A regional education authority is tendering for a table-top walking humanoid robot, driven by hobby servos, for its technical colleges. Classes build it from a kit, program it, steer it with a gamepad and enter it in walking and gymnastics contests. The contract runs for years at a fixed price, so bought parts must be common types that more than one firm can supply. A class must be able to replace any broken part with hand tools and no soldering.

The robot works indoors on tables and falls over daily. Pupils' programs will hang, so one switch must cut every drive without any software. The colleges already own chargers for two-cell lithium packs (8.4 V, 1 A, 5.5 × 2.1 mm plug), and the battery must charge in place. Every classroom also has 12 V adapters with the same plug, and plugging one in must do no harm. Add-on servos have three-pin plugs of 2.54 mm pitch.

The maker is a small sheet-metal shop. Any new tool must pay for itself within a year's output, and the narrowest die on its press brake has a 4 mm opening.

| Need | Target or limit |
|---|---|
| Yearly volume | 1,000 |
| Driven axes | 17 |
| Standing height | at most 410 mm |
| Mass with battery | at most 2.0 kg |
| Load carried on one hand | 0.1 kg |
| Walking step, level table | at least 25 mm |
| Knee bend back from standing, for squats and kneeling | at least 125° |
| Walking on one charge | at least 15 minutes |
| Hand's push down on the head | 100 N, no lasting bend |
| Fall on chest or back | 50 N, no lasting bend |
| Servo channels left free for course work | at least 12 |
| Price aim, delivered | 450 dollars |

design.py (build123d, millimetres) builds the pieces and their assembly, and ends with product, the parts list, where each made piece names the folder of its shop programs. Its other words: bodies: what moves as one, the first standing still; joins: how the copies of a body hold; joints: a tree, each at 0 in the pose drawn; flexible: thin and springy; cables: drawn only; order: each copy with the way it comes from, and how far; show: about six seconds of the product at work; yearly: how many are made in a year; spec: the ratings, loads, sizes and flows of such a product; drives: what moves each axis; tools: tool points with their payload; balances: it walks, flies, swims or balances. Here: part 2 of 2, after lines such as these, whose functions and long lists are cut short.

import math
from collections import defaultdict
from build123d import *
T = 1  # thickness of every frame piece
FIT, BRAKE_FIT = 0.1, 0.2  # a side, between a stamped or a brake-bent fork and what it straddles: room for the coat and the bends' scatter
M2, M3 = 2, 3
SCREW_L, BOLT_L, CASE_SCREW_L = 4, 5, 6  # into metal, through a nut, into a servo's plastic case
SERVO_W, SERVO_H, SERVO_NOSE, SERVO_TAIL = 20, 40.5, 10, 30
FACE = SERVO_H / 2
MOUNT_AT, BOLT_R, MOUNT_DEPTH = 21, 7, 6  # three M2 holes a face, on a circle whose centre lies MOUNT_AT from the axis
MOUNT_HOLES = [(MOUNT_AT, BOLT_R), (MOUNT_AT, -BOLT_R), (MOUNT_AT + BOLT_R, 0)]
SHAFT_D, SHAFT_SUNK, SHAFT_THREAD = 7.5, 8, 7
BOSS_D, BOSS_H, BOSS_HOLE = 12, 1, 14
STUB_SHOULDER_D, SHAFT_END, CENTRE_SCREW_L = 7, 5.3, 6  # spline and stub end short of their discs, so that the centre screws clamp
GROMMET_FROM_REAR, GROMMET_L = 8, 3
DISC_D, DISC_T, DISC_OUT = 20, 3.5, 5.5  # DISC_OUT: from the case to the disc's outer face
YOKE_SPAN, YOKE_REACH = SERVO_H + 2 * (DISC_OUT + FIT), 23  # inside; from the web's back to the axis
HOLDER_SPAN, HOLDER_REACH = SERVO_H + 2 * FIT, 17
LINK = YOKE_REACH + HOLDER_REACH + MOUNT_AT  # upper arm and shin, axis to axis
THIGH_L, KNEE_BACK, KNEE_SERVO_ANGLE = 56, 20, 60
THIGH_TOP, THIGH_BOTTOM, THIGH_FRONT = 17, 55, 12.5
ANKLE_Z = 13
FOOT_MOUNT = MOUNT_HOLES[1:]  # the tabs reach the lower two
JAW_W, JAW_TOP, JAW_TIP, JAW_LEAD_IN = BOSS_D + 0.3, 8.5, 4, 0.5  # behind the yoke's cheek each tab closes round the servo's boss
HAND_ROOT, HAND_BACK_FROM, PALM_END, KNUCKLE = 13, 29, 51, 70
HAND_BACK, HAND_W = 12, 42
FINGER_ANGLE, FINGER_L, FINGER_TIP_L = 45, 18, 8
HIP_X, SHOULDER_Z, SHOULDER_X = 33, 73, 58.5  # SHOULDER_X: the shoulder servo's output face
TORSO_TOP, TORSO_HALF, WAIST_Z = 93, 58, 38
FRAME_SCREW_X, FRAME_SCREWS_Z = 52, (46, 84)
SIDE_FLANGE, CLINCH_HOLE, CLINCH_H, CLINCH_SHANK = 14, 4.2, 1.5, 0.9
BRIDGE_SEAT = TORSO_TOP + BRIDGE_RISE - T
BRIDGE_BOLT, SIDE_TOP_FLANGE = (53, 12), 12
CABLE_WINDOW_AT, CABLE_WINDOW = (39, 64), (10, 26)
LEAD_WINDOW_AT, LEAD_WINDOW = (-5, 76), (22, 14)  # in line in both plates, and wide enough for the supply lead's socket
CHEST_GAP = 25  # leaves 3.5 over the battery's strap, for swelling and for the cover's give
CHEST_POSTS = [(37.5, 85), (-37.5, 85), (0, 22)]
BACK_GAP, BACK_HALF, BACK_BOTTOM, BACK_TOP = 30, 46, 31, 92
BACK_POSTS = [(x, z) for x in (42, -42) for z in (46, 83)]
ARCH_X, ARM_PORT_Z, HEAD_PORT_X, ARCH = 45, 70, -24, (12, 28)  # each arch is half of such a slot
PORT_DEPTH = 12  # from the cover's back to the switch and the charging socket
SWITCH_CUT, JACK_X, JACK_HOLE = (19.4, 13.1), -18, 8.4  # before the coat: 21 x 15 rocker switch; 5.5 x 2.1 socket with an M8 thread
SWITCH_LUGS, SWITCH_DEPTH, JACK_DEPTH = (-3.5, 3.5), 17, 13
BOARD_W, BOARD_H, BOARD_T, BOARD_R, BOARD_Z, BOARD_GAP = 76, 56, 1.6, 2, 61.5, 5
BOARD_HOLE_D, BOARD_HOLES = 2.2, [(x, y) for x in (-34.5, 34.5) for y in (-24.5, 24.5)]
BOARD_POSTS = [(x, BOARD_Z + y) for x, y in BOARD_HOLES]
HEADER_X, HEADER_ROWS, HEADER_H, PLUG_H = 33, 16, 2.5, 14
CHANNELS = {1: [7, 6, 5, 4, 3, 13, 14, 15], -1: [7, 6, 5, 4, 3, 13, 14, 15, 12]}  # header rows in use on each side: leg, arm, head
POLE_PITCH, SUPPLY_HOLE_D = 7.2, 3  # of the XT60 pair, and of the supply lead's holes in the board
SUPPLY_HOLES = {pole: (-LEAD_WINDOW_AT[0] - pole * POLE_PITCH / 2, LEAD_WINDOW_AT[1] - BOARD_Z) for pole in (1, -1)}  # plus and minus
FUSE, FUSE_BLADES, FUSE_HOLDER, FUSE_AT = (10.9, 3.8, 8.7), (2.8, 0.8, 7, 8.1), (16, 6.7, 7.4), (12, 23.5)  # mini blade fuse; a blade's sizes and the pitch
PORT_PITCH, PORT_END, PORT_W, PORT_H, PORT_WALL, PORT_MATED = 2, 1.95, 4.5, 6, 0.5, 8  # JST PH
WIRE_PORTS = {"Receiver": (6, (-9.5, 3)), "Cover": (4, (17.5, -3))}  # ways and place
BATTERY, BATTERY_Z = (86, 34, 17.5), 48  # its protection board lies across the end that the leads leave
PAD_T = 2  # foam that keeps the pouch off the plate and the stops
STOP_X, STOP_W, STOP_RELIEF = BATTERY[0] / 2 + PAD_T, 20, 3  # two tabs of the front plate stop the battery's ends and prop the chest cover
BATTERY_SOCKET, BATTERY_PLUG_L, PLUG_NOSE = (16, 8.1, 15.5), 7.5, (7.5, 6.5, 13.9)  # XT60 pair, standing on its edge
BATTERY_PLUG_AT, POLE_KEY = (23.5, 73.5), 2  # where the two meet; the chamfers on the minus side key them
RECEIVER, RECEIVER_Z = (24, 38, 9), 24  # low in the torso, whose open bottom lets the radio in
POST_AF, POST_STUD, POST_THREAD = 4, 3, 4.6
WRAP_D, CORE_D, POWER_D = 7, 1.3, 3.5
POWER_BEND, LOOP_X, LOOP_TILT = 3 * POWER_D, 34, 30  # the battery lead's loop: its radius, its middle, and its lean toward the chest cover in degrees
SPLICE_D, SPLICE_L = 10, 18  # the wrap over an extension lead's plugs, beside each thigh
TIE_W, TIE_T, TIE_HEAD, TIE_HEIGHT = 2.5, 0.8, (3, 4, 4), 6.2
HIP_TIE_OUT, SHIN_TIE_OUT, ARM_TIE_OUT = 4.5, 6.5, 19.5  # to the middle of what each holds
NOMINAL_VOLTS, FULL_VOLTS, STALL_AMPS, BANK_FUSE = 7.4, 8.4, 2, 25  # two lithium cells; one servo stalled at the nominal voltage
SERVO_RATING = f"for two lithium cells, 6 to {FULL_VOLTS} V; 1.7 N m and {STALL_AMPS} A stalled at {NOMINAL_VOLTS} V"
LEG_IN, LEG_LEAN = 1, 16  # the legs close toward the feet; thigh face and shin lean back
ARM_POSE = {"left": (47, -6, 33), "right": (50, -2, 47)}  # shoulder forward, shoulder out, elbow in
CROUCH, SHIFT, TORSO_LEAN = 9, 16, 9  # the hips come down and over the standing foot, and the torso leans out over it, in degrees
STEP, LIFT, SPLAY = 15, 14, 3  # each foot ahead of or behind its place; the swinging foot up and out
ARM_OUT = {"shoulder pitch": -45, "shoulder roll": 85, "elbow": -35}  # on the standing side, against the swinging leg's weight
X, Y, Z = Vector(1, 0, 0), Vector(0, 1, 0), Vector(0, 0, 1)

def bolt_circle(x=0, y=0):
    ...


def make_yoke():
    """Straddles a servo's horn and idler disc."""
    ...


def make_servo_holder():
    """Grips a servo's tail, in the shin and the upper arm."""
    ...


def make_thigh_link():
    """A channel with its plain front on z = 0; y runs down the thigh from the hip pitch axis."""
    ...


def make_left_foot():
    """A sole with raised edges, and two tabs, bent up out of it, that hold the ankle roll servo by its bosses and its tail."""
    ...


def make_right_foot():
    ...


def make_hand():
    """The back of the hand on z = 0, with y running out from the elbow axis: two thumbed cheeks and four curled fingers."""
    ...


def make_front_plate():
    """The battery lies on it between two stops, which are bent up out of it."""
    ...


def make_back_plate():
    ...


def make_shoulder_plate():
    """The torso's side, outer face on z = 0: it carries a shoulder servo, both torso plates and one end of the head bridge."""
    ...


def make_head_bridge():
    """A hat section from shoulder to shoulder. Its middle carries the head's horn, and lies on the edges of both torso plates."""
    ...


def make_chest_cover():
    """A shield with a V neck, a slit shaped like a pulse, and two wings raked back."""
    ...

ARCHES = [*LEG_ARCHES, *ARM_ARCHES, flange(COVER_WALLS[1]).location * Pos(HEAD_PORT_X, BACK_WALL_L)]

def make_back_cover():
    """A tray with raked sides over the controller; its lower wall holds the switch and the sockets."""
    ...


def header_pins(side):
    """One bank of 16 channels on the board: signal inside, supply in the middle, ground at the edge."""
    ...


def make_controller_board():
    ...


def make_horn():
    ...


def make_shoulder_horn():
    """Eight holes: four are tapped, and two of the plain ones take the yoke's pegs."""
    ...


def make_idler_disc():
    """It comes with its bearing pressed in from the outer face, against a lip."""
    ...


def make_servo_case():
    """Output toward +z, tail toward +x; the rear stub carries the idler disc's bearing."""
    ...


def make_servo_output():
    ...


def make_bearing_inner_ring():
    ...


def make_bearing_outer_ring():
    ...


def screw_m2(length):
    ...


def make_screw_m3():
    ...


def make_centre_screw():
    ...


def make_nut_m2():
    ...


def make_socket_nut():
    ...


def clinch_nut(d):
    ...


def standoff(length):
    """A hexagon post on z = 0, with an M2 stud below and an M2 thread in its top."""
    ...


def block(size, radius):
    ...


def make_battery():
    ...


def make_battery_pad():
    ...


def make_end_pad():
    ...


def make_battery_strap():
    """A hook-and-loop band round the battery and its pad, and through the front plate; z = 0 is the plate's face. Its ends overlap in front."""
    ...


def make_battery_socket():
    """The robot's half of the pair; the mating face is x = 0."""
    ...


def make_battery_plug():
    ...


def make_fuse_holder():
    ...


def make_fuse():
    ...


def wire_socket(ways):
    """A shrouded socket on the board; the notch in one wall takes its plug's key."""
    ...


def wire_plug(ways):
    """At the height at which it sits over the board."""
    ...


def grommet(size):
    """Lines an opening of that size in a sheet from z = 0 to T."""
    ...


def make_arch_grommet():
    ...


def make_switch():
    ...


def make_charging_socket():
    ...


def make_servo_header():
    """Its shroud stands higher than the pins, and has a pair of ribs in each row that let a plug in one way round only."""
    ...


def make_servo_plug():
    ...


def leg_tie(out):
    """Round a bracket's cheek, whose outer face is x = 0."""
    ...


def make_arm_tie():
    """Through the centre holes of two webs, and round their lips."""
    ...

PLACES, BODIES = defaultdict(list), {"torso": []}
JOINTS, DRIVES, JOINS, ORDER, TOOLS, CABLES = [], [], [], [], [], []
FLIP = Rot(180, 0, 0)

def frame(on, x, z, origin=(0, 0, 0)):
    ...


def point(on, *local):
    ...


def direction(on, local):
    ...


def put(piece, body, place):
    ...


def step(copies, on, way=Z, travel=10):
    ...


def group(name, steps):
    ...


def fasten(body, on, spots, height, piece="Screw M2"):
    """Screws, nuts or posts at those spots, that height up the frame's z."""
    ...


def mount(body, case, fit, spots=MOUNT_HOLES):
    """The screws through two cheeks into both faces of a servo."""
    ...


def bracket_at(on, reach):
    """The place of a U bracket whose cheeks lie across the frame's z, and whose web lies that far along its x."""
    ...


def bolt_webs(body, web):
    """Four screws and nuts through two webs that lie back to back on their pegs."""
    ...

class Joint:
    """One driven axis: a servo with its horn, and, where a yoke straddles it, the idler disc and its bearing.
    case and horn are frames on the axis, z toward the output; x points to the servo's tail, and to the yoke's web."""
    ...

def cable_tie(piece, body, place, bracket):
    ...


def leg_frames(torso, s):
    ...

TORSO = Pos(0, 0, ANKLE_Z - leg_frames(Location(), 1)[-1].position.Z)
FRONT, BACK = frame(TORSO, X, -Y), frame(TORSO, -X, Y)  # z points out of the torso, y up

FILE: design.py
class Leg:
    def __init__(self, side, s):
        self.frames = hip, thigh, shin, ankle, foot = leg_frames(TORSO, s)
        self.bodies = b_hip, b_thigh, b_shin, b_ankle, b_foot = [f"{side} {part}" for part in ("hip", "thigh", "shin", "ankle", "foot")]
        out, knee_tail, other = s * X, Z.rotate(Axis.X, KNEE_SERVO_ANGLE), "right" if s > 0 else "left"
        self.hip_roll = Joint(f"{side} hip roll", "torso", b_hip, "torso", frame(TORSO, Z, -Y, (s * HIP_X, 0, 0)), frame(hip, -Z, -Y), direction(hip, -s * Y), (-10 + LEG_IN, 60 + LEG_IN),
                              after={f"{other} hip roll": 20})
        self.hip_pitch = Joint(f"{side} hip pitch", b_hip, b_thigh, b_thigh, frame(thigh, -Z, out), frame(thigh * Rot(LEG_LEAN, 0, 0), Z, out), direction(hip, -X), (-45 - LEG_LEAN, 90))
        self.knee = Joint(f"{side} knee", b_thigh, b_shin, b_thigh, frame(shin, knee_tail, out), frame(shin, -Z, out), direction(hip, X), (-10, 140), servo="Knee servo")
        self.ankle_pitch = Joint(f"{side} ankle pitch", b_shin, b_ankle, b_shin, frame(shin, Z, out, (0, 0, -LINK)), frame(ankle, -Z, out), direction(hip, -X), (-60, 60 + LEG_LEAN))
        self.ankle_roll = Joint(f"{side} ankle roll", b_ankle, b_foot, b_foot, frame(foot, out, -Y), frame(foot * Rot(0, s * LEG_IN, 0), Z, -Y), direction(hip, -s * Y), (-30 - LEG_IN, 30 - LEG_IN))
        holder_at = bracket_at(self.ankle_pitch.case, MOUNT_AT + HOLDER_REACH)
        holder = put("Servo holder", b_shin, holder_at)
        link = put("Thigh link", b_thigh, frame(thigh, X, Y, (0, -THIGH_FRONT, 0)))
        sole = put(f"{side.capitalize()} foot", b_foot, foot * Pos(0, 0, -ANKLE_Z))
        hip_cross = group(f"{side} hip cross", [{"put": [self.hip_pitch.yoke]}, step([self.hip_roll.yoke], hip), *bolt_webs(b_hip, self.hip_pitch.web)])
        ankle_cross = group(f"{side} ankle cross", [{"put": [self.ankle_roll.yoke]}, step([self.ankle_pitch.yoke], ankle), *bolt_webs(b_ankle, self.ankle_pitch.web)])
        shin_frame = group(f"{side} shin frame", [{"put": [holder]}, step([self.knee.yoke], shin), *bolt_webs(b_shin, self.knee.web)])
        upper = group(f"{side} thigh", [
            {"put": [link]}, step(self.hip_pitch.servo, thigh, Y, 40), step(self.knee.servo, thigh, Y, 50),
            *mount(b_thigh, self.hip_pitch.case, BRAKE_FIT), *mount(b_thigh, self.knee.case, BRAKE_FIT), *self.hip_pitch.discs, *self.knee.discs,
            step(hip_cross, hip, Z, 40), *self.hip_pitch.screws])
        lower = group(f"{side} shin", [{"put": self.ankle_pitch.servo}, step(shin_frame, shin, Z, 40), *mount(b_shin, self.ankle_pitch.case, FIT), *self.ankle_pitch.discs])
        into_jaws = {"put": self.ankle_roll.servo, "path": [[-s * (JAW_TIP + BOSS_HOLE / 2), 0, 0], [0, 0, 30]]}
        self.group = group(f"{side} leg", [
            {"put": [sole]}, into_jaws, *mount(b_foot, self.ankle_roll.case, BRAKE_FIT, [(a, s * b) for a, b in FOOT_MOUNT]), *self.ankle_roll.discs,
            step(ankle_cross, ankle, Z, 40), *self.ankle_roll.screws, step(lower, ankle, Z, 40), *self.ankle_pitch.screws, step(upper, shin, Z, 40), *self.knee.screws])
        self.ties = [cable_tie(piece, body, frame(place, -Y, Z, (0, -span / 2 - T, TIE_HEIGHT)), bracket) for piece, body, place, span, bracket in (
            ("Hip tie", b_hip, self.hip_pitch.web, YOKE_SPAN, self.hip_pitch.yoke), ("Shin tie", b_shin, holder_at, HOLDER_SPAN, holder))]


class Arm:
    def __init__(self, side, s):
        forward, outward, bent = ARM_POSE[side]
        shoulder = TORSO * Pos(s * (SHOULDER_X + DISC_OUT + YOKE_REACH), 0, SHOULDER_Z) * Rot(-forward, 0, 0)
        upper = shoulder * Rot(0, -s * outward, 0)
        fore = upper * Pos(0, 0, -LINK) * Rot(0, s * bent, 0)
        self.frames = shoulder, upper, fore
        self.bodies = b_shoulder, b_upper, b_fore = [f"{side} {part}" for part in ("shoulder", "upper arm", "forearm")]
        out, case = s * X, frame(TORSO, -Z, s * X, (s * (SHOULDER_X - FACE), 0, SHOULDER_Z))
        clear = {f"{side} shoulder roll": 60}  # the hand passes the chest and the hip when the arm is held out
        self.pitch = Joint(f"{side} shoulder pitch", "torso", b_shoulder, "torso", case, case * Rot(0, 0, 45 - s * forward), direction(TORSO, -X), (-90 - forward, 90 - forward), horn_piece="Shoulder horn", straddled=False, after=clear)
        self.roll = Joint(f"{side} shoulder roll", b_shoulder, b_upper, b_upper, frame(upper, -Z, -Y), frame(shoulder, -out, -Y), direction(upper, -s * Y), (-4, 160 - outward))
        self.elbow = Joint(f"{side} elbow", b_upper, b_fore, b_fore, frame(fore, -Z, -Y), frame(upper, Z, -Y, (0, 0, -LINK)), direction(upper, s * Y), (-90 - bent, 90 - bent), after=clear)
        holder_at = bracket_at(self.roll.case, MOUNT_AT + HOLDER_REACH)
        holder = put("Servo holder", b_upper, holder_at)
        hand = put("Hand", b_fore, frame(fore, s * Y, -out, (s * HAND_BACK, 0, 0)))
        TOOLS.append({"on": hand, "at": point(fore, 0, 0, -KNUCKLE - FINGER_L * math.cos(math.radians(FINGER_ANGLE))), "payload_kg": 0.1})
        forearm = group(f"{side} forearm", [{"put": self.elbow.servo}, step([hand], fore, -Z, 30), *mount(b_fore, self.elbow.case, BRAKE_FIT), *self.elbow.discs])
        self.group = group(f"{side} arm", [
            {"put": [holder]}, step([self.elbow.yoke], upper, -Z), *bolt_webs(b_upper, self.elbow.web),
            step(self.roll.servo, upper, Z, 30), *mount(b_upper, self.roll.case, FIT), *self.roll.discs, step(forearm, upper, -Z, 40), *self.elbow.screws])
        self.ties = [cable_tie("Arm tie", b_upper, frame(upper, out, Y, (0, 0, YOKE_REACH - LINK)), holder)] if side == "right" else []  # the left arm's leads are wrapped
        plate = put("Shoulder plate", "torso", frame(TORSO, -s * Y, -out, (s * (SHOULDER_X + T), 0, 0)))
        nuts = [fasten("torso", face * FLIP, [(way * s * FRAME_SCREW_X, -z) for z in FRAME_SCREWS_Z], T - FACE, "Clinch nut") for face, way in ((FRONT, 1), (BACK, -1))]
        nuts.append(fasten("torso", TORSO * FLIP, [(s * BRIDGE_BOLT[0], way * BRIDGE_BOLT[1]) for way in (1, -1)], T - BRIDGE_SEAT, "Bridge nut"))
        JOINS.extend([nut, plate, "press"] for pair in nuts for nut in pair["put"])
        self.side = group(f"{side} side", [{"put": [plate]}, *nuts, step(self.pitch.servo, case, -Z, 20), fasten("torso", case, MOUNT_HOLES, FACE + T, "Case screw"), *self.pitch.discs])
        self.steps = [step([self.roll.yoke], case), *self.pitch.screws, step(self.group, shoulder, out, 30), *self.roll.screws]


def posts(face, spots, piece):
    """Standoffs on the outside of a torso plate, and their nuts inside."""
    return [fasten("torso", face, spots, FACE + T, piece), fasten("torso", face * FLIP, [(x, -z) for x, z in spots], -FACE, "Nut M2")]


def fix(piece, place, to, how, way=Z, travel=20):
    """A copy on the torso that is joined to another."""
    JOINS.append([copy := put(piece, "torso", place), to, how])
    return step([copy], place, way, travel)


SIDES = {"left": 1, "right": -1}
LEGS = {side: Leg(side, s) for side, s in SIDES.items()}
ARMS = {side: Arm(side, s) for side, s in SIDES.items()}
HEAD_AT = frame(TORSO, -Y, -Z, (0, 0, TORSO_TOP + DISC_OUT + FACE))
HEAD = Joint("head yaw", "torso", "head", "head", HEAD_AT, HEAD_AT, direction(TORSO, Z), (-90, 90), straddled=False)

BOARD_AT = BACK * Pos(0, BOARD_Z, FACE + T + BOARD_GAP)
COVER_Y = FACE + 2 * T + BACK_GAP
PORTS = frame(TORSO, X, -Z, (0, COVER_Y - PORT_DEPTH, BACK_BOTTOM))
BATTERY_AT = FRONT * Pos(0, BATTERY_Z, FACE + T)
FRAME_SCREWS = [(s * FRAME_SCREW_X, z) for s in (1, -1) for z in FRAME_SCREWS_Z]
BRIDGE_BOLTS = [(a * BRIDGE_BOLT[0], b * BRIDGE_BOLT[1]) for a in (1, -1) for b in (1, -1)]


def build_torso():
    """The torso's pieces, and the order in which the whole robot goes together."""
    # Each "glue" is double-sided tape
    # The "press" of a plug or of the fuse is the spring of its contacts
    # The "snap" of a grommet is its rubber, squeezed through the hole by hand
    front_at, back_at, cover_at = FRONT * Pos(0, 0, FACE), FRONT * Pos(0, 0, -FACE - T), FRONT * Pos(0, 0, -COVER_Y)
    front_plate, back_plate = put("Front plate", "torso", front_at), put("Back plate", "torso", back_at)
    hips = [leg.hip_roll for leg in LEGS.values()]
    hip_screws = [mount("torso", hip.case, 0) for hip in hips]
    back = group("back plate", [
        {"put": [back_plate]}, *posts(BACK, BOARD_POSTS, "Board post"), *posts(BACK, BACK_POSTS, "Cover post"),
        *[fix("Window grommet", back_at * Pos(s * CABLE_WINDOW_AT[0], CABLE_WINDOW_AT[1]), back_plate, "snap") for s in SIDES.values()],
        fix("Lead grommet", back_at * Pos(*LEAD_WINDOW_AT), back_plate, "snap"), fix("Receiver", back_at * Pos(0, RECEIVER_Z, T), back_plate, "glue")])
    bridge = put("Head bridge", "torso", TORSO * Pos(0, 0, TORSO_TOP - T))
    head = group("head", [{"put": [bridge]}, step([HEAD.horn_copy], TORSO), HEAD.screws[0], step(HEAD.servo, TORSO), HEAD.centre_screw])
    board, parts_at, steps = put("Controller board", "torso", BOARD_AT), BOARD_AT * Pos(0, 0, BOARD_T), []
    soldered, plugs = [], []
    for s, rows in CHANNELS.items():  # the right bank is the left one turned round
        turn = Rot(0, 0, 90 - 90 * s)
        soldered.append(header := fix("Servo header", parts_at * Pos(-s * HEADER_X, 0) * turn, board, "solder"))
        plugs += [fix("Servo plug", parts_at * Pos(*header_pins(-s)[row][1], HEADER_H) * turn, header["put"][0], "press") for row in rows]
        soldered.append(holder := fix("Fuse holder", fuse_at := parts_at * Pos(-s * FUSE_AT[0], FUSE_AT[1]), board, "solder"))
        plugs.append(fix("Fuse", fuse_at * Pos(0, 0, FUSE_HOLDER[2]), holder["put"][0], "press"))
    for name, (_, spot) in WIRE_PORTS.items():
        soldered.append(port := fix(f"{name} socket", parts_at * Pos(*spot), board, "solder"))
        plugs.append(fix(f"{name} plug", parts_at * Pos(*spot), port["put"][0], "press"))
    controller = group("controller", [{"put": [board]}, *soldered])
    cover = put("Back cover", "torso", cover_at)
    back_cover = group("back cover", [
        {"put": [cover]}, fasten("torso", PORTS, [(JACK_X, 0)], 0, "Charging socket"), {**fasten("torso", PORTS * FLIP, [(JACK_X, 0)], T, "Socket nut"), "travel": 20},
        fix("Switch", PORTS, cover, "snap"), *[step([put("Arch grommet", "torso", cover_at * arch)], cover_at * arch, Y, 20) for arch in ARCHES]])
    battery, strap = put("Battery", "torso", BATTERY_AT * Pos(0, 0, PAD_T)), put("Battery strap", "torso", BATTERY_AT)
    JOINS.extend([[strap, battery, "tie"], [strap, front_plate, "tie"]])
    pair_at = front_at * Pos(*BATTERY_PLUG_AT, T + BATTERY_SOCKET[2] / 2)
    socket = fix("Battery socket", pair_at, front_plate, "glue")
    pads = [fix("Battery pad", BATTERY_AT, front_plate, "glue"),
            *[fix("End pad", frame(BATTERY_AT, Z, -s * X, (s * STOP_X, 0, PAD_T + BATTERY[2] / 2)), front_plate, "glue") for s in SIDES.values()]]

    steps += [{"put": [front_plate]}, fix("Lead grommet", front_at * Pos(*LEAD_WINDOW_AT), front_plate, "snap"), *posts(FRONT, CHEST_POSTS, "Chest post")]
    steps += [*[step(hip.servo, BACK) for hip in hips], *[front for front, _ in hip_screws]]
    steps += [*[step(arm.side, BACK) for arm in ARMS.values()], fasten("torso", FRONT, FRAME_SCREWS, FACE + T, "Screw M3")]
    # The four leads inside, and the receiver's, are laid through the back plate's windows as it goes on.
    steps += [step(back, BACK), *[rear for _, rear in hip_screws], fasten("torso", BACK, FRAME_SCREWS, FACE + T, "Screw M3"), *[disc for hip in hips for disc in hip.discs]]
    steps += [step(head, TORSO), fasten("torso", TORSO, BRIDGE_BOLTS, BRIDGE_SEAT + T, "Bolt M2")]
    for leg in LEGS.values():
        steps += [step(leg.group, TORSO, -Z, 40), *leg.hip_roll.screws]
    for arm in ARMS.values():
        steps += arm.steps
    # The board's supply lead goes on ahead of it, socket first, straight through both plates into the chest.
    steps += [step(controller, BACK, Z, 35), fasten("torso", BOARD_AT, BOARD_HOLES, BOARD_T), *plugs]
    steps += [tied for limb in (*LEGS.values(), *ARMS.values()) for tied in limb.ties]
    steps += [socket, *pads, step([battery], FRONT, Z, 26), {"put": [strap], "in_place": "threaded"}, fix("Battery plug", pair_at, socket["put"][0], "press", X, 10)]
    steps += [step([put("Chest cover", "torso", FRONT * Pos(0, 0, FACE + T + CHEST_GAP))], FRONT, Z, 24), fasten("torso", FRONT, CHEST_POSTS, FACE + 2 * T + CHEST_GAP)]
    ORDER.extend([*steps, step(back_cover, BACK, Z, 40), fasten("torso", BACK, BACK_POSTS, COVER_Y)])


build_torso()


# ---------------------------------------------------------------- cables
def on(body, place, s=1):
    """Gives stations of a cable on that body: a point, and its heading if that is fixed. s mirrors them for the right side."""
    def station(x, y, z, way=None):
        return body, Vector(point(place, s * x, y, z)), way and Vector(direction(place, (s * way[0], *way[1:])))
    return station


def headed(stations):
    """Each free station heads along the arc through its two neighbours."""
    done = []
    for k, (body, at, way) in enumerate(stations):
        if way is None:
            before, after = at - stations[max(k - 1, 0)][1], stations[min(k + 1, len(stations) - 1)][1] - at
            way = before * after.length ** 2 + after * before.length ** 2 if before.length and after.length else before + after
        done.append((body, at, way.normalized()))
    return done


def cable(stations, d, finish):
    CABLES.append({"d": d, "finish": finish, "through": [[body, [round(v, 2) for v in at], [round(v, 4) for v in way]] for body, at, way in headed(stations)]})


def lead(stations, flat):
    """A servo lead, whose three cores start side by side along flat, and end in its plug with the signal inside."""
    stations, sides = headed(stations), []
    for (_, _, before), (_, _, way) in zip([stations[0], *stations], stations):
        flat = (flat - (before + way) * (flat.dot(way) / (1 + before.dot(way)))).normalized()
        sides.append(flat)
    inward = X * -math.copysign(1, stations[-1][1].X)
    sides = [side * math.copysign(1, flat.dot(inward)) for side in sides]
    sides[-2:] = (sides[-2] + inward).normalized(), inward
    for k, colour in ((-1, "black"), (0, "#c8362b"), (1, "white")):
        cable([(body, at + side * (k * CORE_D), way) for (body, at, way), side in zip(stations, sides)], CORE_D, f"{colour} plastic")


def servo_lead(joint, stations):
    grommet = on(joint.case_body, joint.case)(-SERVO_NOSE - GROMMET_L, 0, GROMMET_FROM_REAR - FACE, (-1, 0, 0))
    lead([grommet, *stations], Vector(direction(joint.case, Y)))


PLUG_TOP = FACE + T + BOARD_GAP + BOARD_T + HEADER_H + PLUG_H
OVER_PLUGS, PLUG_BEND, PAST_BOARD = PLUG_TOP + 5, 5.5, BOARD_W / 2 + 2.5


def to_plug(s, channel, rising=1):
    """Along the bank, over the other plugs, and down into its own."""
    torso, z = on("torso", TORSO, s), BOARD_Z + header_pins(1)[CHANNELS[s][channel]][1][1]
    return [torso(HEADER_X, OVER_PLUGS, z - rising * PLUG_BEND, (0, 0, rising)), torso(HEADER_X, PLUG_TOP, z, (0, -1, 0))]


def wire_leg(leg, s):
    """Each lead rounds its servo's nose inside the yoke's swing, and leaves where no cheek passes."""
    torso, window = on("torso", TORSO, s), PAST_BOARD
    hip, thigh, shin, ankle, foot = [on(body, place, s) for body, place in zip(leg.bodies, leg.frames)]
    knee, gap = on(leg.bodies[1], leg.frames[2], s), s * 23  # the ankle roll lead runs between case and cheek: behind on the left, in front on the right
    wrap = headed([
        foot(24, s * 24.5, 8, (1, 0, 0.1)), ankle(37, 10 + s * 21, -28), ankle(38, 5 + s * 7, -6), shin(31.5, 3, -48),
        shin(HOLDER_SPAN / 2 + T + SHIN_TIE_OUT, 0, -YOKE_REACH - TIE_HEIGHT, (0.35, 0.1, 1)), thigh(37.5 - s, 18, -58), thigh(37.5 - s, 9, -30), thigh(34, 1, -2),
        hip(YOKE_SPAN / 2 + T + HIP_TIE_OUT, 0, -YOKE_REACH - TIE_HEIGHT, (0, 0.25, 1)), torso(57, 32, -2), torso(ARCH_X, 28.5, BACK_BOTTOM, (-0.25, 0.15, 1))])
    cable(wrap, WRAP_D, "black plastic")
    body, at, way = wrap[6]
    cable([wrap[6], (body, at + way * SPLICE_L, way)], SPLICE_D, "black plastic")
    inside = [torso(38, 39, 38.5)]
    servo_lead(leg.hip_roll, [torso(27.5, 12, -17, (-1, 0, 0)), torso(19.5, 12, -9, (0, 0, 1)), torso(19, 13, 27, (0, 0, 1)), torso(29, 14, 39), torso(window - 1, 14, 58, (0, 0, 1)),
                              torso(window, 22, 66, (0, 1, 0)), torso(window, 36, 69), torso(38, 46, 72.5), *to_plug(s, 0, -1)])
    servo_lead(leg.hip_pitch, [thigh(-7, 1, 17, (1, 0.3, 0)), thigh(4, 11, 12), thigh(13, 15.5, 2), thigh(23, 16, -8, (1, 0, -0.5)), thigh(32, 8, -11), *wrap[7:], *inside, *to_plug(s, 1)])
    servo_lead(leg.knee, [knee(-7, 16, -6.5, (1, 0.2, 0.5)), knee(1, 15.5, 6), knee(9, 6, 15), knee(20, -4, 17.5, (1, -0.4, 0.1)), knee(29, -6, 19), *wrap[6:], *inside, *to_plug(s, 2)])
    servo_lead(leg.ankle_pitch, [shin(-7, 1, -78, (1, 0.3, 0)), shin(4, 11, -73), shin(12, 15.5, -62), shin(21, 15, -49, (1, 0, 0.7)), shin(28, 7, -41), *wrap[4:], *inside, *to_plug(s, 3)])
    nose = [foot(-19, 17, 2)] if s > 0 else [foot(-18, 7, 0, (0, -1, 0)), foot(-17.5, -14, 2)]
    servo_lead(leg.ankle_roll, [*nose, foot(-12, gap, 9, (0.6, 0, 0.8)), foot(0, gap, 14, (1, 0, 0)), foot(12, gap, 9.5, (1, 0, -0.4)), *wrap, *inside, *to_plug(s, 4)])


def wire_arm(arm, s):
    torso, window = on("torso", TORSO, s), PAST_BOARD
    upper = on(arm.bodies[1], arm.frames[1], s)
    port = torso(55, 29, ARM_PORT_Z, (-1, -0.2, 0))
    inside = [torso(45, 35, 66), torso(38, 46, 63)]
    servo_lead(arm.pitch, [torso(31, 1, 89.5, (1, 0.3, 0)), torso(37, 10, 85), torso(window, 14, 76, (0, 0, -1)), torso(window, 22, 70, (0, 1, -0.1)), torso(window, 37, 65), inside[1], *to_plug(s, 5)])
    shoulder = [upper(5.5, 11, 16.5, (1, -0.3, -0.1)), upper(14.5, 5, 5), upper(15.5, -3, -11)]
    elbow = [upper(13, 5, -46, (0.3, -1, 0)), upper(18, -5, -46, (1, 0, 0)), upper(22, 4, -46, (0, 1, 0))]  # a loop of slack for the elbow's whole range
    if s > 0:
        wrap = headed([upper(19, 16, -38), upper(25, 23, -23), upper(30, 28, 2), upper(22, 31, 27), upper(0, 31, 35), torso(68, 37, 71.5), port])
        cable(wrap, WRAP_D, "black plastic")
        shoulder, elbow = [*shoulder, upper(16, -3, -29), upper(17, 5, -41), *wrap], [*elbow, *wrap]
    else:
        outside = [torso(68, 33, 48), torso(66, 34, 64), port]
        shoulder += [upper(19, -9, -26), upper(ARM_TIE_OUT, 0, YOKE_REACH - LINK, (0.1, 1, -0.15)), upper(23, 13, -40), upper(14, 32, -43), upper(-6, 34, -28), *outside]
        elbow += [upper(20, 13, -41), upper(16, 13, -32.5), upper(6, 7, -31.7, (-1, -0.3, 0)), upper(-9, 4, -31.7, (-1, 0, 0)), upper(-19, 14, -27), upper(-22, 30, -21), *outside[1:]]
    servo_lead(arm.roll, [*shoulder, *inside, *to_plug(s, 6)])
    servo_lead(arm.elbow, [*elbow, *inside, *to_plug(s, 7)])


def wire_torso():
    torso, head, window = on("torso", TORSO), on("head", TORSO), PAST_BOARD
    up, down, left, right, back, forward = (0, 0, 1), (0, 0, -1), (1, 0, 0), (-1, 0, 0), (0, 1, 0), (0, -1, 0)
    # The head's lead takes a turn round the neck for slack, and drops through an arch in the back cover's top.
    servo_lead(HEAD, [head(0, 20, 123, down), head(3, 19, 104), torso(13, 17, 96), torso(21, 6, 95.5), torso(14, -8, 95.5), torso(0, -13, 95.5), torso(-15, -11, 95.5), torso(-22, 0, 95.5),
                      torso(HEAD_PORT_X, 23, 97, back), torso(HEAD_PORT_X, 31.5, BACK_TOP - 2, (0, 0.3, -1)), torso(HEAD_PORT_X, 39, 72), torso(-25, 43, 62), *to_plug(-1, 8)])

    def port(name, way):
        ways, (x, y) = WIRE_PORTS[name]
        return torso(-x - (way - (ways + 1) / 2) * PORT_PITCH, FACE + T + BOARD_GAP + BOARD_T + PORT_MATED, BOARD_Z + y, forward)

    cable([torso(0, 15, RECEIVER_Z + RECEIVER[1] / 2, up), torso(12, 15, 54), torso(34, 14, 55, left), torso(window, 22, 56, back), torso(window, 33, 62), torso(34, 40, 66, right),
           torso(18, 42, 66), port("Receiver", 3.5)], CORE_D, "grey plastic")
    # Switch and charging socket: four wires to one plug, with slack to lift the cover and pull it.
    red, black, port_y = "#c8362b silicone", "black silicone", COVER_Y - PORT_DEPTH
    lugs = [(JACK_X - 1.5, JACK_DEPTH, red), (JACK_X + 1.5, JACK_DEPTH, black), (SWITCH_LUGS[0], SWITCH_DEPTH, black), (SWITCH_LUGS[1], SWITCH_DEPTH, red)]
    for way, (x, depth, colour) in zip((4, 3, 2, 1), lugs):
        end = port("Cover", way)
        cable([torso(x, port_y, BACK_BOTTOM + depth, up), torso(4 - 2 * way + 8, 47, 60, up), torso(-2 - 2 * way, 47, 80 - 2 * way, right), torso(end[1].X, 44, 66, (0, -0.3, -1)), end], CORE_D, colour)
    # Battery to its plug, from the pack's far end and round a chest post, with slack to draw the plug; socket straight through the torso into the board.
    (plug_x, plug_z), socket_x = BATTERY_PLUG_AT, BATTERY_PLUG_AT[0] - BATTERY_SOCKET[0]
    pack_x, pack_top = (POWER_D - BATTERY[0]) / 2, BATTERY_Z + BATTERY[1] / 2
    _, lean, rise = across = (Z * POWER_BEND).rotate(Axis.X, LOOP_TILT)
    for pole, colour in ((1, red), (-1, black)):
        y, (hole_x, hole_y) = -FACE - T - (BATTERY_SOCKET[2] - pole * POLE_PITCH) / 2, SUPPLY_HOLES[pole]
        radius = POWER_BEND + (1 - pole) * POLE_PITCH / 2
        cable([torso(pack_x, y + lean, pack_top, up), torso(pack_x + POWER_BEND, y + lean, pack_top + POWER_BEND, left),
               torso(socket_x, y + 2 * lean, plug_z + rise, (1, 0, 0.4)), torso(LOOP_X, y + 2 * lean, plug_z + 2 * rise, left),
               torso(LOOP_X + POWER_BEND, y + lean, plug_z + rise, tuple(-across)), torso(LOOP_X, y, plug_z, right), torso(plug_x + BATTERY_PLUG_L, y, plug_z, right)], POWER_D, colour)
        cable([torso(socket_x, y, plug_z, right), torso(socket_x - radius, y + radius, plug_z, back), torso(-hole_x, FACE - 5, BOARD_Z + hole_y, back),
               torso(-hole_x, FACE + T + BOARD_GAP, BOARD_Z + hole_y, back)], POWER_D, colour)


for side, s in SIDES.items():
    wire_leg(LEGS[side], s)
    wire_arm(ARMS[side], s)
wire_torso()

if __name__ == "__main__":
    def copies(piece, shape):
        return [place * shape for place in PLACES[piece]]

    servo_case, servo_output = make_servo_case(), make_servo_output()
    assembly = Compound(children=[
        *copies("Front plate", make_front_plate()),  # Front plate
        *copies("Back plate", make_back_plate()),  # Back plate
        *copies("Shoulder plate", make_shoulder_plate()),  # Shoulder plate
        *copies("Head bridge", make_head_bridge()),  # Head bridge
        *copies("Chest cover", make_chest_cover()),  # Chest cover
        *copies("Back cover", make_back_cover()),  # Back cover
        *copies("Yoke", make_yoke()),  # Yoke
        *copies("Servo holder", make_servo_holder()),  # Servo holder
        *copies("Thigh link", make_thigh_link()),  # Thigh link
        *copies("Left foot", make_left_foot()),  # Left foot
        *copies("Right foot", make_right_foot()),  # Right foot
        *copies("Hand", make_hand()),  # Hand
        *copies("Controller board", make_controller_board()),  # Controller board
        *copies("Horn", make_horn()),  # Horn
        *copies("Shoulder horn", make_shoulder_horn()),  # Shoulder horn
        *copies("Idler disc", make_idler_disc()),  # Idler disc
        *copies("Servo case", servo_case),  # Servo case
        *copies("Servo output", servo_output),  # Servo output
        *copies("Knee servo case", servo_case),  # Knee servo case
        *copies("Knee servo output", servo_output),  # Knee servo output
        *copies("Bearing inner ring", make_bearing_inner_ring()),  # Bearing inner ring
        *copies("Bearing outer ring", make_bearing_outer_ring()),  # Bearing outer ring
        *copies("Screw M2", screw_m2(SCREW_L)),  # Screw M2
        *copies("Bolt M2", screw_m2(BOLT_L)),  # Bolt M2
        *copies("Case screw", screw_m2(CASE_SCREW_L)),  # Case screw
        *copies("Screw M3", make_screw_m3()),  # Screw M3
        *copies("Centre screw", make_centre_screw()),  # Centre screw
        *copies("Nut M2", make_nut_m2()),  # Nut M2
        *copies("Clinch nut", clinch_nut(M3)),  # Clinch nut
        *copies("Bridge nut", clinch_nut(M2)),  # Bridge nut
        *copies("Chest post", standoff(CHEST_GAP)),  # Chest post
        *copies("Cover post", standoff(BACK_GAP)),  # Cover post
        *copies("Board post", standoff(BOARD_GAP)),  # Board post
        *copies("Battery", make_battery()),  # Battery
        *copies("Battery pad", make_battery_pad()),  # Battery pad
        *copies("End pad", make_end_pad()),  # End pad
        *copies("Battery strap", make_battery_strap()),  # Battery strap
        *copies("Battery plug", make_battery_plug()),  # Battery plug
        *copies("Battery socket", make_battery_socket()),  # Battery socket
        *copies("Fuse holder", make_fuse_holder()),  # Fuse holder
        *copies("Fuse", make_fuse()),  # Fuse
        *copies("Lead grommet", grommet(LEAD_WINDOW)),  # Lead grommet
        *copies("Window grommet", grommet(CABLE_WINDOW)),  # Window grommet
        *copies("Arch grommet", make_arch_grommet()),  # Arch grommet
        *copies("Receiver", block(RECEIVER, 3)),  # Receiver
        *copies("Receiver socket", wire_socket(WIRE_PORTS["Receiver"][0])),  # Receiver socket
        *copies("Receiver plug", wire_plug(WIRE_PORTS["Receiver"][0])),  # Receiver plug
        *copies("Cover socket", wire_socket(WIRE_PORTS["Cover"][0])),  # Cover socket
        *copies("Cover plug", wire_plug(WIRE_PORTS["Cover"][0])),  # Cover plug
        *copies("Switch", make_switch()),  # Switch
        *copies("Charging socket", make_charging_socket()),  # Charging socket
        *copies("Socket nut", make_socket_nut()),  # Socket nut
        *copies("Servo header", make_servo_header()),  # Servo header
        *copies("Servo plug", make_servo_plug()),  # Servo plug
        *copies("Hip tie", leg_tie(HIP_TIE_OUT)),  # Hip tie
        *copies("Shin tie", leg_tie(SHIN_TIE_OUT)),  # Shin tie
        *copies("Arm tie", make_arm_tie()),  # Arm tie
    ])


def thread(d, start, end, male=False):
    return {"male": male, "d": d, "pitch": {M2: 0.4, M3: 0.5}[d], "from": list(start), "to": list(end)}


def sheet(folder):
    return {"folder": folder, "material": "aluminium 5052-H32", "finish": "#d9dc2b paint"}


def servo_disc(bought, finish):
    return {"bought": bought, "material": "aluminium 6061-T6", "finish": finish, "threads": [thread(M2, (x, y, 0), (x, y, -DISC_T)) for x, y in bolt_circle()]}


def servo_parts(piece, bought):
    mounts = [thread(M2, (a, b, way * FACE), (a, b, way * (FACE - MOUNT_DEPTH))) for a, b in MOUNT_HOLES for way in (1, -1)]
    centre = lambda way: thread(M3, (0, 0, way * (FACE + SHAFT_END)), (0, 0, way * (FACE + SHAFT_END - SHAFT_THREAD)))
    return {f"{piece} case": {"bought": bought, "finish": "#232427 plastic", "material": "PBT-GF30", "grams": 56, "threads": [*mounts, centre(-1)]},
            f"{piece} output": {"bought": bought, "finish": "brass", "material": "brass C360", "grams": 4, "threads": [centre(1)]}}


def screw(bought, finish, d, length):
    return {"bought": bought, "finish": finish, "material": "cold-heading steel C10C", "threads": [thread(d, (0, 0, 0), (0, 0, -length), True)]}


def post(length):
    return {"bought": f"hexagon standoff M2x{length}, male-female", "finish": "brass", "material": "brass C360",
            "threads": [thread(M2, (0, 0, 0), (0, 0, -POST_STUD), True), thread(M2, (0, 0, length), (0, 0, length - min(POST_THREAD, length - 1)))]}


def rubber(bought):
    return {"bought": bought, "finish": "black rubber", "material": "rubber"}


def stand(s=0, left=(0, 0), right=(0, 0)):
    """Knees bent forward, and the weight over the left foot (s = 1), the right (-1) or both. Each foot is so far (ahead, up), its sole level."""
    *_, ankle, foot = [place.position for place in leg_frames(Location(), 1)]
    thigh, pose = math.hypot(THIGH_L, KNEE_BACK), {}
    for (side, out), (ahead, up) in zip(SIDES.items(), (left, right)):
        hip = Vector(out * HIP_X, 0).rotate(Axis.Y, s * TORSO_LEAN) + (s * SHIFT, 0, -CROUCH)
        leg = hip - (out * (foot.X + SPLAY * up / LIFT), 0, foot.Z + up)
        tilt, drop, ahead = math.degrees(math.atan2(leg.X, leg.Z)), leg.length - 4 * YOKE_REACH, ahead - ankle.Y
        reach, slope = math.hypot(ahead, drop), math.degrees(math.atan2(ahead, drop))
        at_hip, at_ankle = [math.degrees(math.acos((near ** 2 + reach ** 2 - far ** 2) / (2 * near * reach))) for near, far in ((thigh, LINK), (LINK, thigh))]
        hip_pitch, ankle_pitch = at_hip + slope - LEG_LEAN + math.degrees(math.atan2(KNEE_BACK, THIGH_L)), at_ankle - slope + LEG_LEAN
        angles = {"hip roll": LEG_IN - out * (tilt - s * TORSO_LEAN), "hip pitch": hip_pitch, "knee": hip_pitch + ankle_pitch, "ankle pitch": ankle_pitch, "ankle roll": out * tilt - LEG_IN}
        pose |= {f"{side} {joint}": round(angle, 1) for joint, angle in angles.items()}
    return pose


def balance(s):
    """The arm on that side held out, and the other before the chest."""
    return {f"{side} {joint}": angle if out == s else 0 for side, out in SIDES.items() for joint, angle in ARM_OUT.items()}


product = {
    "name": "17-servo biped humanoid robot",
    "yearly": 1000,
    "pieces": {
        "Front plate": sheet("front_plate"),
        "Back plate": sheet("back_plate"),
        "Shoulder plate": sheet("shoulder_plate"),
        "Head bridge": sheet("head_bridge"),
        "Chest cover": sheet("chest_cover"),
        "Back cover": sheet("back_cover"),
        "Yoke": sheet("yoke"),
        "Servo holder": sheet("servo_holder"),
        "Thigh link": sheet("thigh_link"),
        "Left foot": sheet("left_foot"),
        "Right foot": sheet("right_foot"),
        "Hand": sheet("hand"),
        "Controller board": {"folder": "controller_board", "material": "FR4", "finish": "green solder mask"},
        **servo_parts("Servo", f"LD-2015 double-shaft digital servo, 180 degrees, {SERVO_RATING}"),
        **servo_parts("Knee servo", f"LD-2701 double-shaft digital servo, 270 degrees, {SERVO_RATING}"),
        "Horn": servo_disc("25-tooth disc horn, 20 mm, four M2 holes on a 14 mm circle, sold with the servo", "black anodised"),
        "Shoulder horn": servo_disc("25-tooth disc horn, 20 mm, four M2 and four plain holes on a 14 mm circle", "clear anodised aluminium"),
        "Idler disc": servo_disc("rear idler disc, 20 mm, four M2 holes on a 14 mm circle, sold with the servo", "black anodised"),
        "Bearing inner ring": {"bought": "ball bearing MR106ZZ 6x10x3", "finish": "steel", "material": "bearing steel 100Cr6", "grams": 0.3},
        "Bearing outer ring": {"bought": "ball bearing MR106ZZ 6x10x3", "finish": "steel", "material": "bearing steel 100Cr6", "grams": 0.5},
        "Screw M2": screw(f"pan-head screw M2x{SCREW_L}, JIS B 1111, with locking patch", "zinc steel", M2, SCREW_L),
        "Bolt M2": screw(f"pan-head screw M2x{BOLT_L}, JIS B 1111, with locking patch", "zinc steel", M2, BOLT_L),
        "Case screw": screw(f"pan-head screw M2x{CASE_SCREW_L}, JIS B 1111, with locking patch", "zinc steel", M2, CASE_SCREW_L),
        "Screw M3": {"bought": f"ISO7045 M3x{SCREW_L}"},  # these, and the posts' nuts, get a drop of thread locker
        "Centre screw": screw(f"washer-head screw M3x{CENTRE_SCREW_L}, with locking patch", "blackened steel", M3, CENTRE_SCREW_L),
        "Nut M2": {"bought": "ISO4032 M2"},
        "Clinch nut": {"bought": "CLINCH M3"},
        "Bridge nut": {"bought": "self-clinching nut M2 for 1 mm sheet", "finish": "zinc steel", "material": "cold-heading steel C10C", "threads": [thread(M2, (0, 0, CLINCH_H), (0, 0, -CLINCH_SHANK))]},
        "Chest post": post(CHEST_GAP),
        "Cover post": post(BACK_GAP),
        "Board post": post(BOARD_GAP),
        "Battery": {"bought": "lithium-polymer battery 2S 7.4 V 2200 mAh 20C, 44 A, with protection and balancing circuit and thermistor", "finish": "black plastic", "grams": 112},

        **dict.fromkeys(("Battery pad", "End pad"), {"bought": f"self-adhesive foam pad {PAD_T} mm", "finish": "black foam", "material": "foam"}),
        "Battery strap": {"bought": "hook-and-loop strap 12 mm", "finish": "black fabric", "material": "fabric", "grams": 2},
        "Battery plug": {"bought": "XT60 connector, female, 60 A", "finish": "#e0b020 plastic", "material": "PA6", "grams": 3},
        "Battery socket": {"bought": "XT60 connector, male, 60 A", "finish": "#e0b020 plastic", "material": "PA6", "grams": 3.5},
        "Fuse holder": {"bought": "board holder for a mini blade fuse, 30 A", "finish": "black plastic", "material": "PA6", "grams": 1.3},
        "Fuse": {"bought": f"mini blade fuse {BANK_FUSE} A 32 V", "finish": "white plastic", "material": "PA6", "grams": 0.6},
        "Lead grommet": rubber("oval rubber grommet for a {} x {} mm slot".format(*LEAD_WINDOW)),
        "Window grommet": rubber("oval rubber grommet for a {} x {} mm slot".format(*CABLE_WINDOW)),
        "Arch grommet": rubber(f"U-shaped slide-in rubber grommet for a {ARCH[0]} mm notch"),
        "Receiver": {"bought": "2.4 GHz gamepad receiver module 3.3 V 30 mA", "finish": "black plastic", "material": "ABS", "grams": 8},
        **{f"{name} {half}": {"bought": f"JST PH {half}, {ways} ways, 2 A", "finish": "white plastic", "material": "PA6", "grams": 0.3}
           for name, (ways, _) in WIRE_PORTS.items() for half in ("socket", "plug")},
        "Switch": {"bought": "snap-in rocker switch 21x15, 12 V 3 A", "finish": "black plastic", "material": "PA6", "grams": 4},
        "Charging socket": {"bought": "JACK 5.5x2.1"},
        "Socket nut": {"bought": "ISO4035 M8x1"},
        "Servo header": {"bought": "shrouded pin header 3x16, 2.54 mm, keyed for JR servo plugs, 3 A a pin", "finish": "black plastic", "material": "brass C260", "grams": 5},
        "Servo plug": {"bought": "JR servo plug, three ways, 2.54 mm, 3 A", "finish": "black plastic", "material": "PA6", "grams": 0.5},
        **dict.fromkeys(("Hip tie", "Shin tie", "Arm tie"), {"bought": "cable tie 2.5x100", "finish": "black plastic", "material": "PA6", "flexible": True, "grams": 0.3}),
    },
    "bodies": BODIES,
    "joins": JOINS,
    "joints": JOINTS,
    "drives": DRIVES,
    "tools": TOOLS,
    "balances": True,
    # Rails:
    #   VBAT, 7.4 V nominal and 8.4 V full; 3 to 6 A walking, 39 A with all 17 servos stalled on a full pack (2.3 A each):
    #     44 A battery > 60 A XT60 pair > J1, in 14 AWG silicone wire (55 A).
    #   Two servo banks, left 18 A and right 20.5 A stalled: VBAT > 25 A blade fuse F1 or F2 > 1.4 milliohm MOSFET Q2 or Q3 > header J2 or J3.
    #   The rocker switch is the stop: it carries 1 mA to the MOSFETs' gates, with no software between. Open, it cuts every drive, and the robot sags.
    #   3.3 V, 0.2 A, for microcontroller, memory, buzzer and receiver: VBAT > 1.5 A resettable fuse F3 > Q4 > diode and 220 uF > regulator U3.
    #     It outlives either bank's fuse, and the battery is measured on it. USB feeds it through a second diode, with the drives off.
    #     The TVS array U4, just behind the USB socket J4, clamps both data lines and VBUS.
    #   Charging, from the kit's 8.4 V 1 A lithium charger: socket > 1.5 A resettable fuse F4 > Q5, which opens above 8.8 V > blocking diode > F3 > VBAT.
    #     The socket's pin is dead, a 12 V or a reversed adapter passes nothing, and the diode ends the charge at about 8.2 V.
    # Each servo holds its own motor driver and potentiometer, and has no brake. Its three-core lead (22 AWG) ends in a keyed plug, with 2.2 kilohms in its signal:
    #   left side on header J2, right side on J3; rows 8 to 4 hip roll, hip pitch, knee, ankle pitch and ankle roll;
    #   rows 14 to 16 shoulder pitch, shoulder roll and elbow; J3 row 13 the head.
    # The receiver's six-core flat lead plugs into J5; switch and charging socket share one plug in J7, so that the back cover comes free.
    "cables": CABLES,
    "order": ORDER,
    "show": [
        {"move": {**stand(), **balance(1), "head yaw": 45}, "seconds": 0.7},
        {"move": {**stand(1), "head yaw": 0}, "seconds": 0.6},
        {"move": stand(1, right=(0, LIFT)), "seconds": 0.4},
        {"move": stand(1, (-STEP, 0), (STEP, 0)), "seconds": 0.5},
        {"move": {**stand(-1, (-STEP, 0), (STEP, 0)), **balance(-1)}, "seconds": 1},
        {"move": stand(-1, left=(0, LIFT)), "seconds": 0.5},
        {"move": stand(-1), "seconds": 0.4},
        {"move": {**stand(), "right shoulder roll": 140, "right elbow": -100, "head yaw": -45}, "seconds": 0.7},
        {"move": {"right elbow": -10}, "seconds": 0.4},
        {"move": {joint["name"]: 0 for joint in JOINTS}, "seconds": 1},
    ],
    "spec": {"grams": 1650, "size": [None, None, 365], "volts": 7.4, "loads": [
        {"on": HEAD.servo[0], "newtons": 100, "way": [0, 0, -1], "at": point(HEAD_AT, 0, 0, -FACE)},  # a hand's push, which the bridge passes to the torso plates' edges
        {"on": "Chest cover-1", "newtons": 50, "way": [0, 1, 0]}, {"on": "Back cover-1", "newtons": 50, "way": [0, -1, 0]},  # a fall: three times its weight
        *[{"joint": drive["joint"], "newton_metres": drive["peak"]} for drive in DRIVES if drive["joint"].startswith("left")]]},  # stalled servos; the right side is alike
}
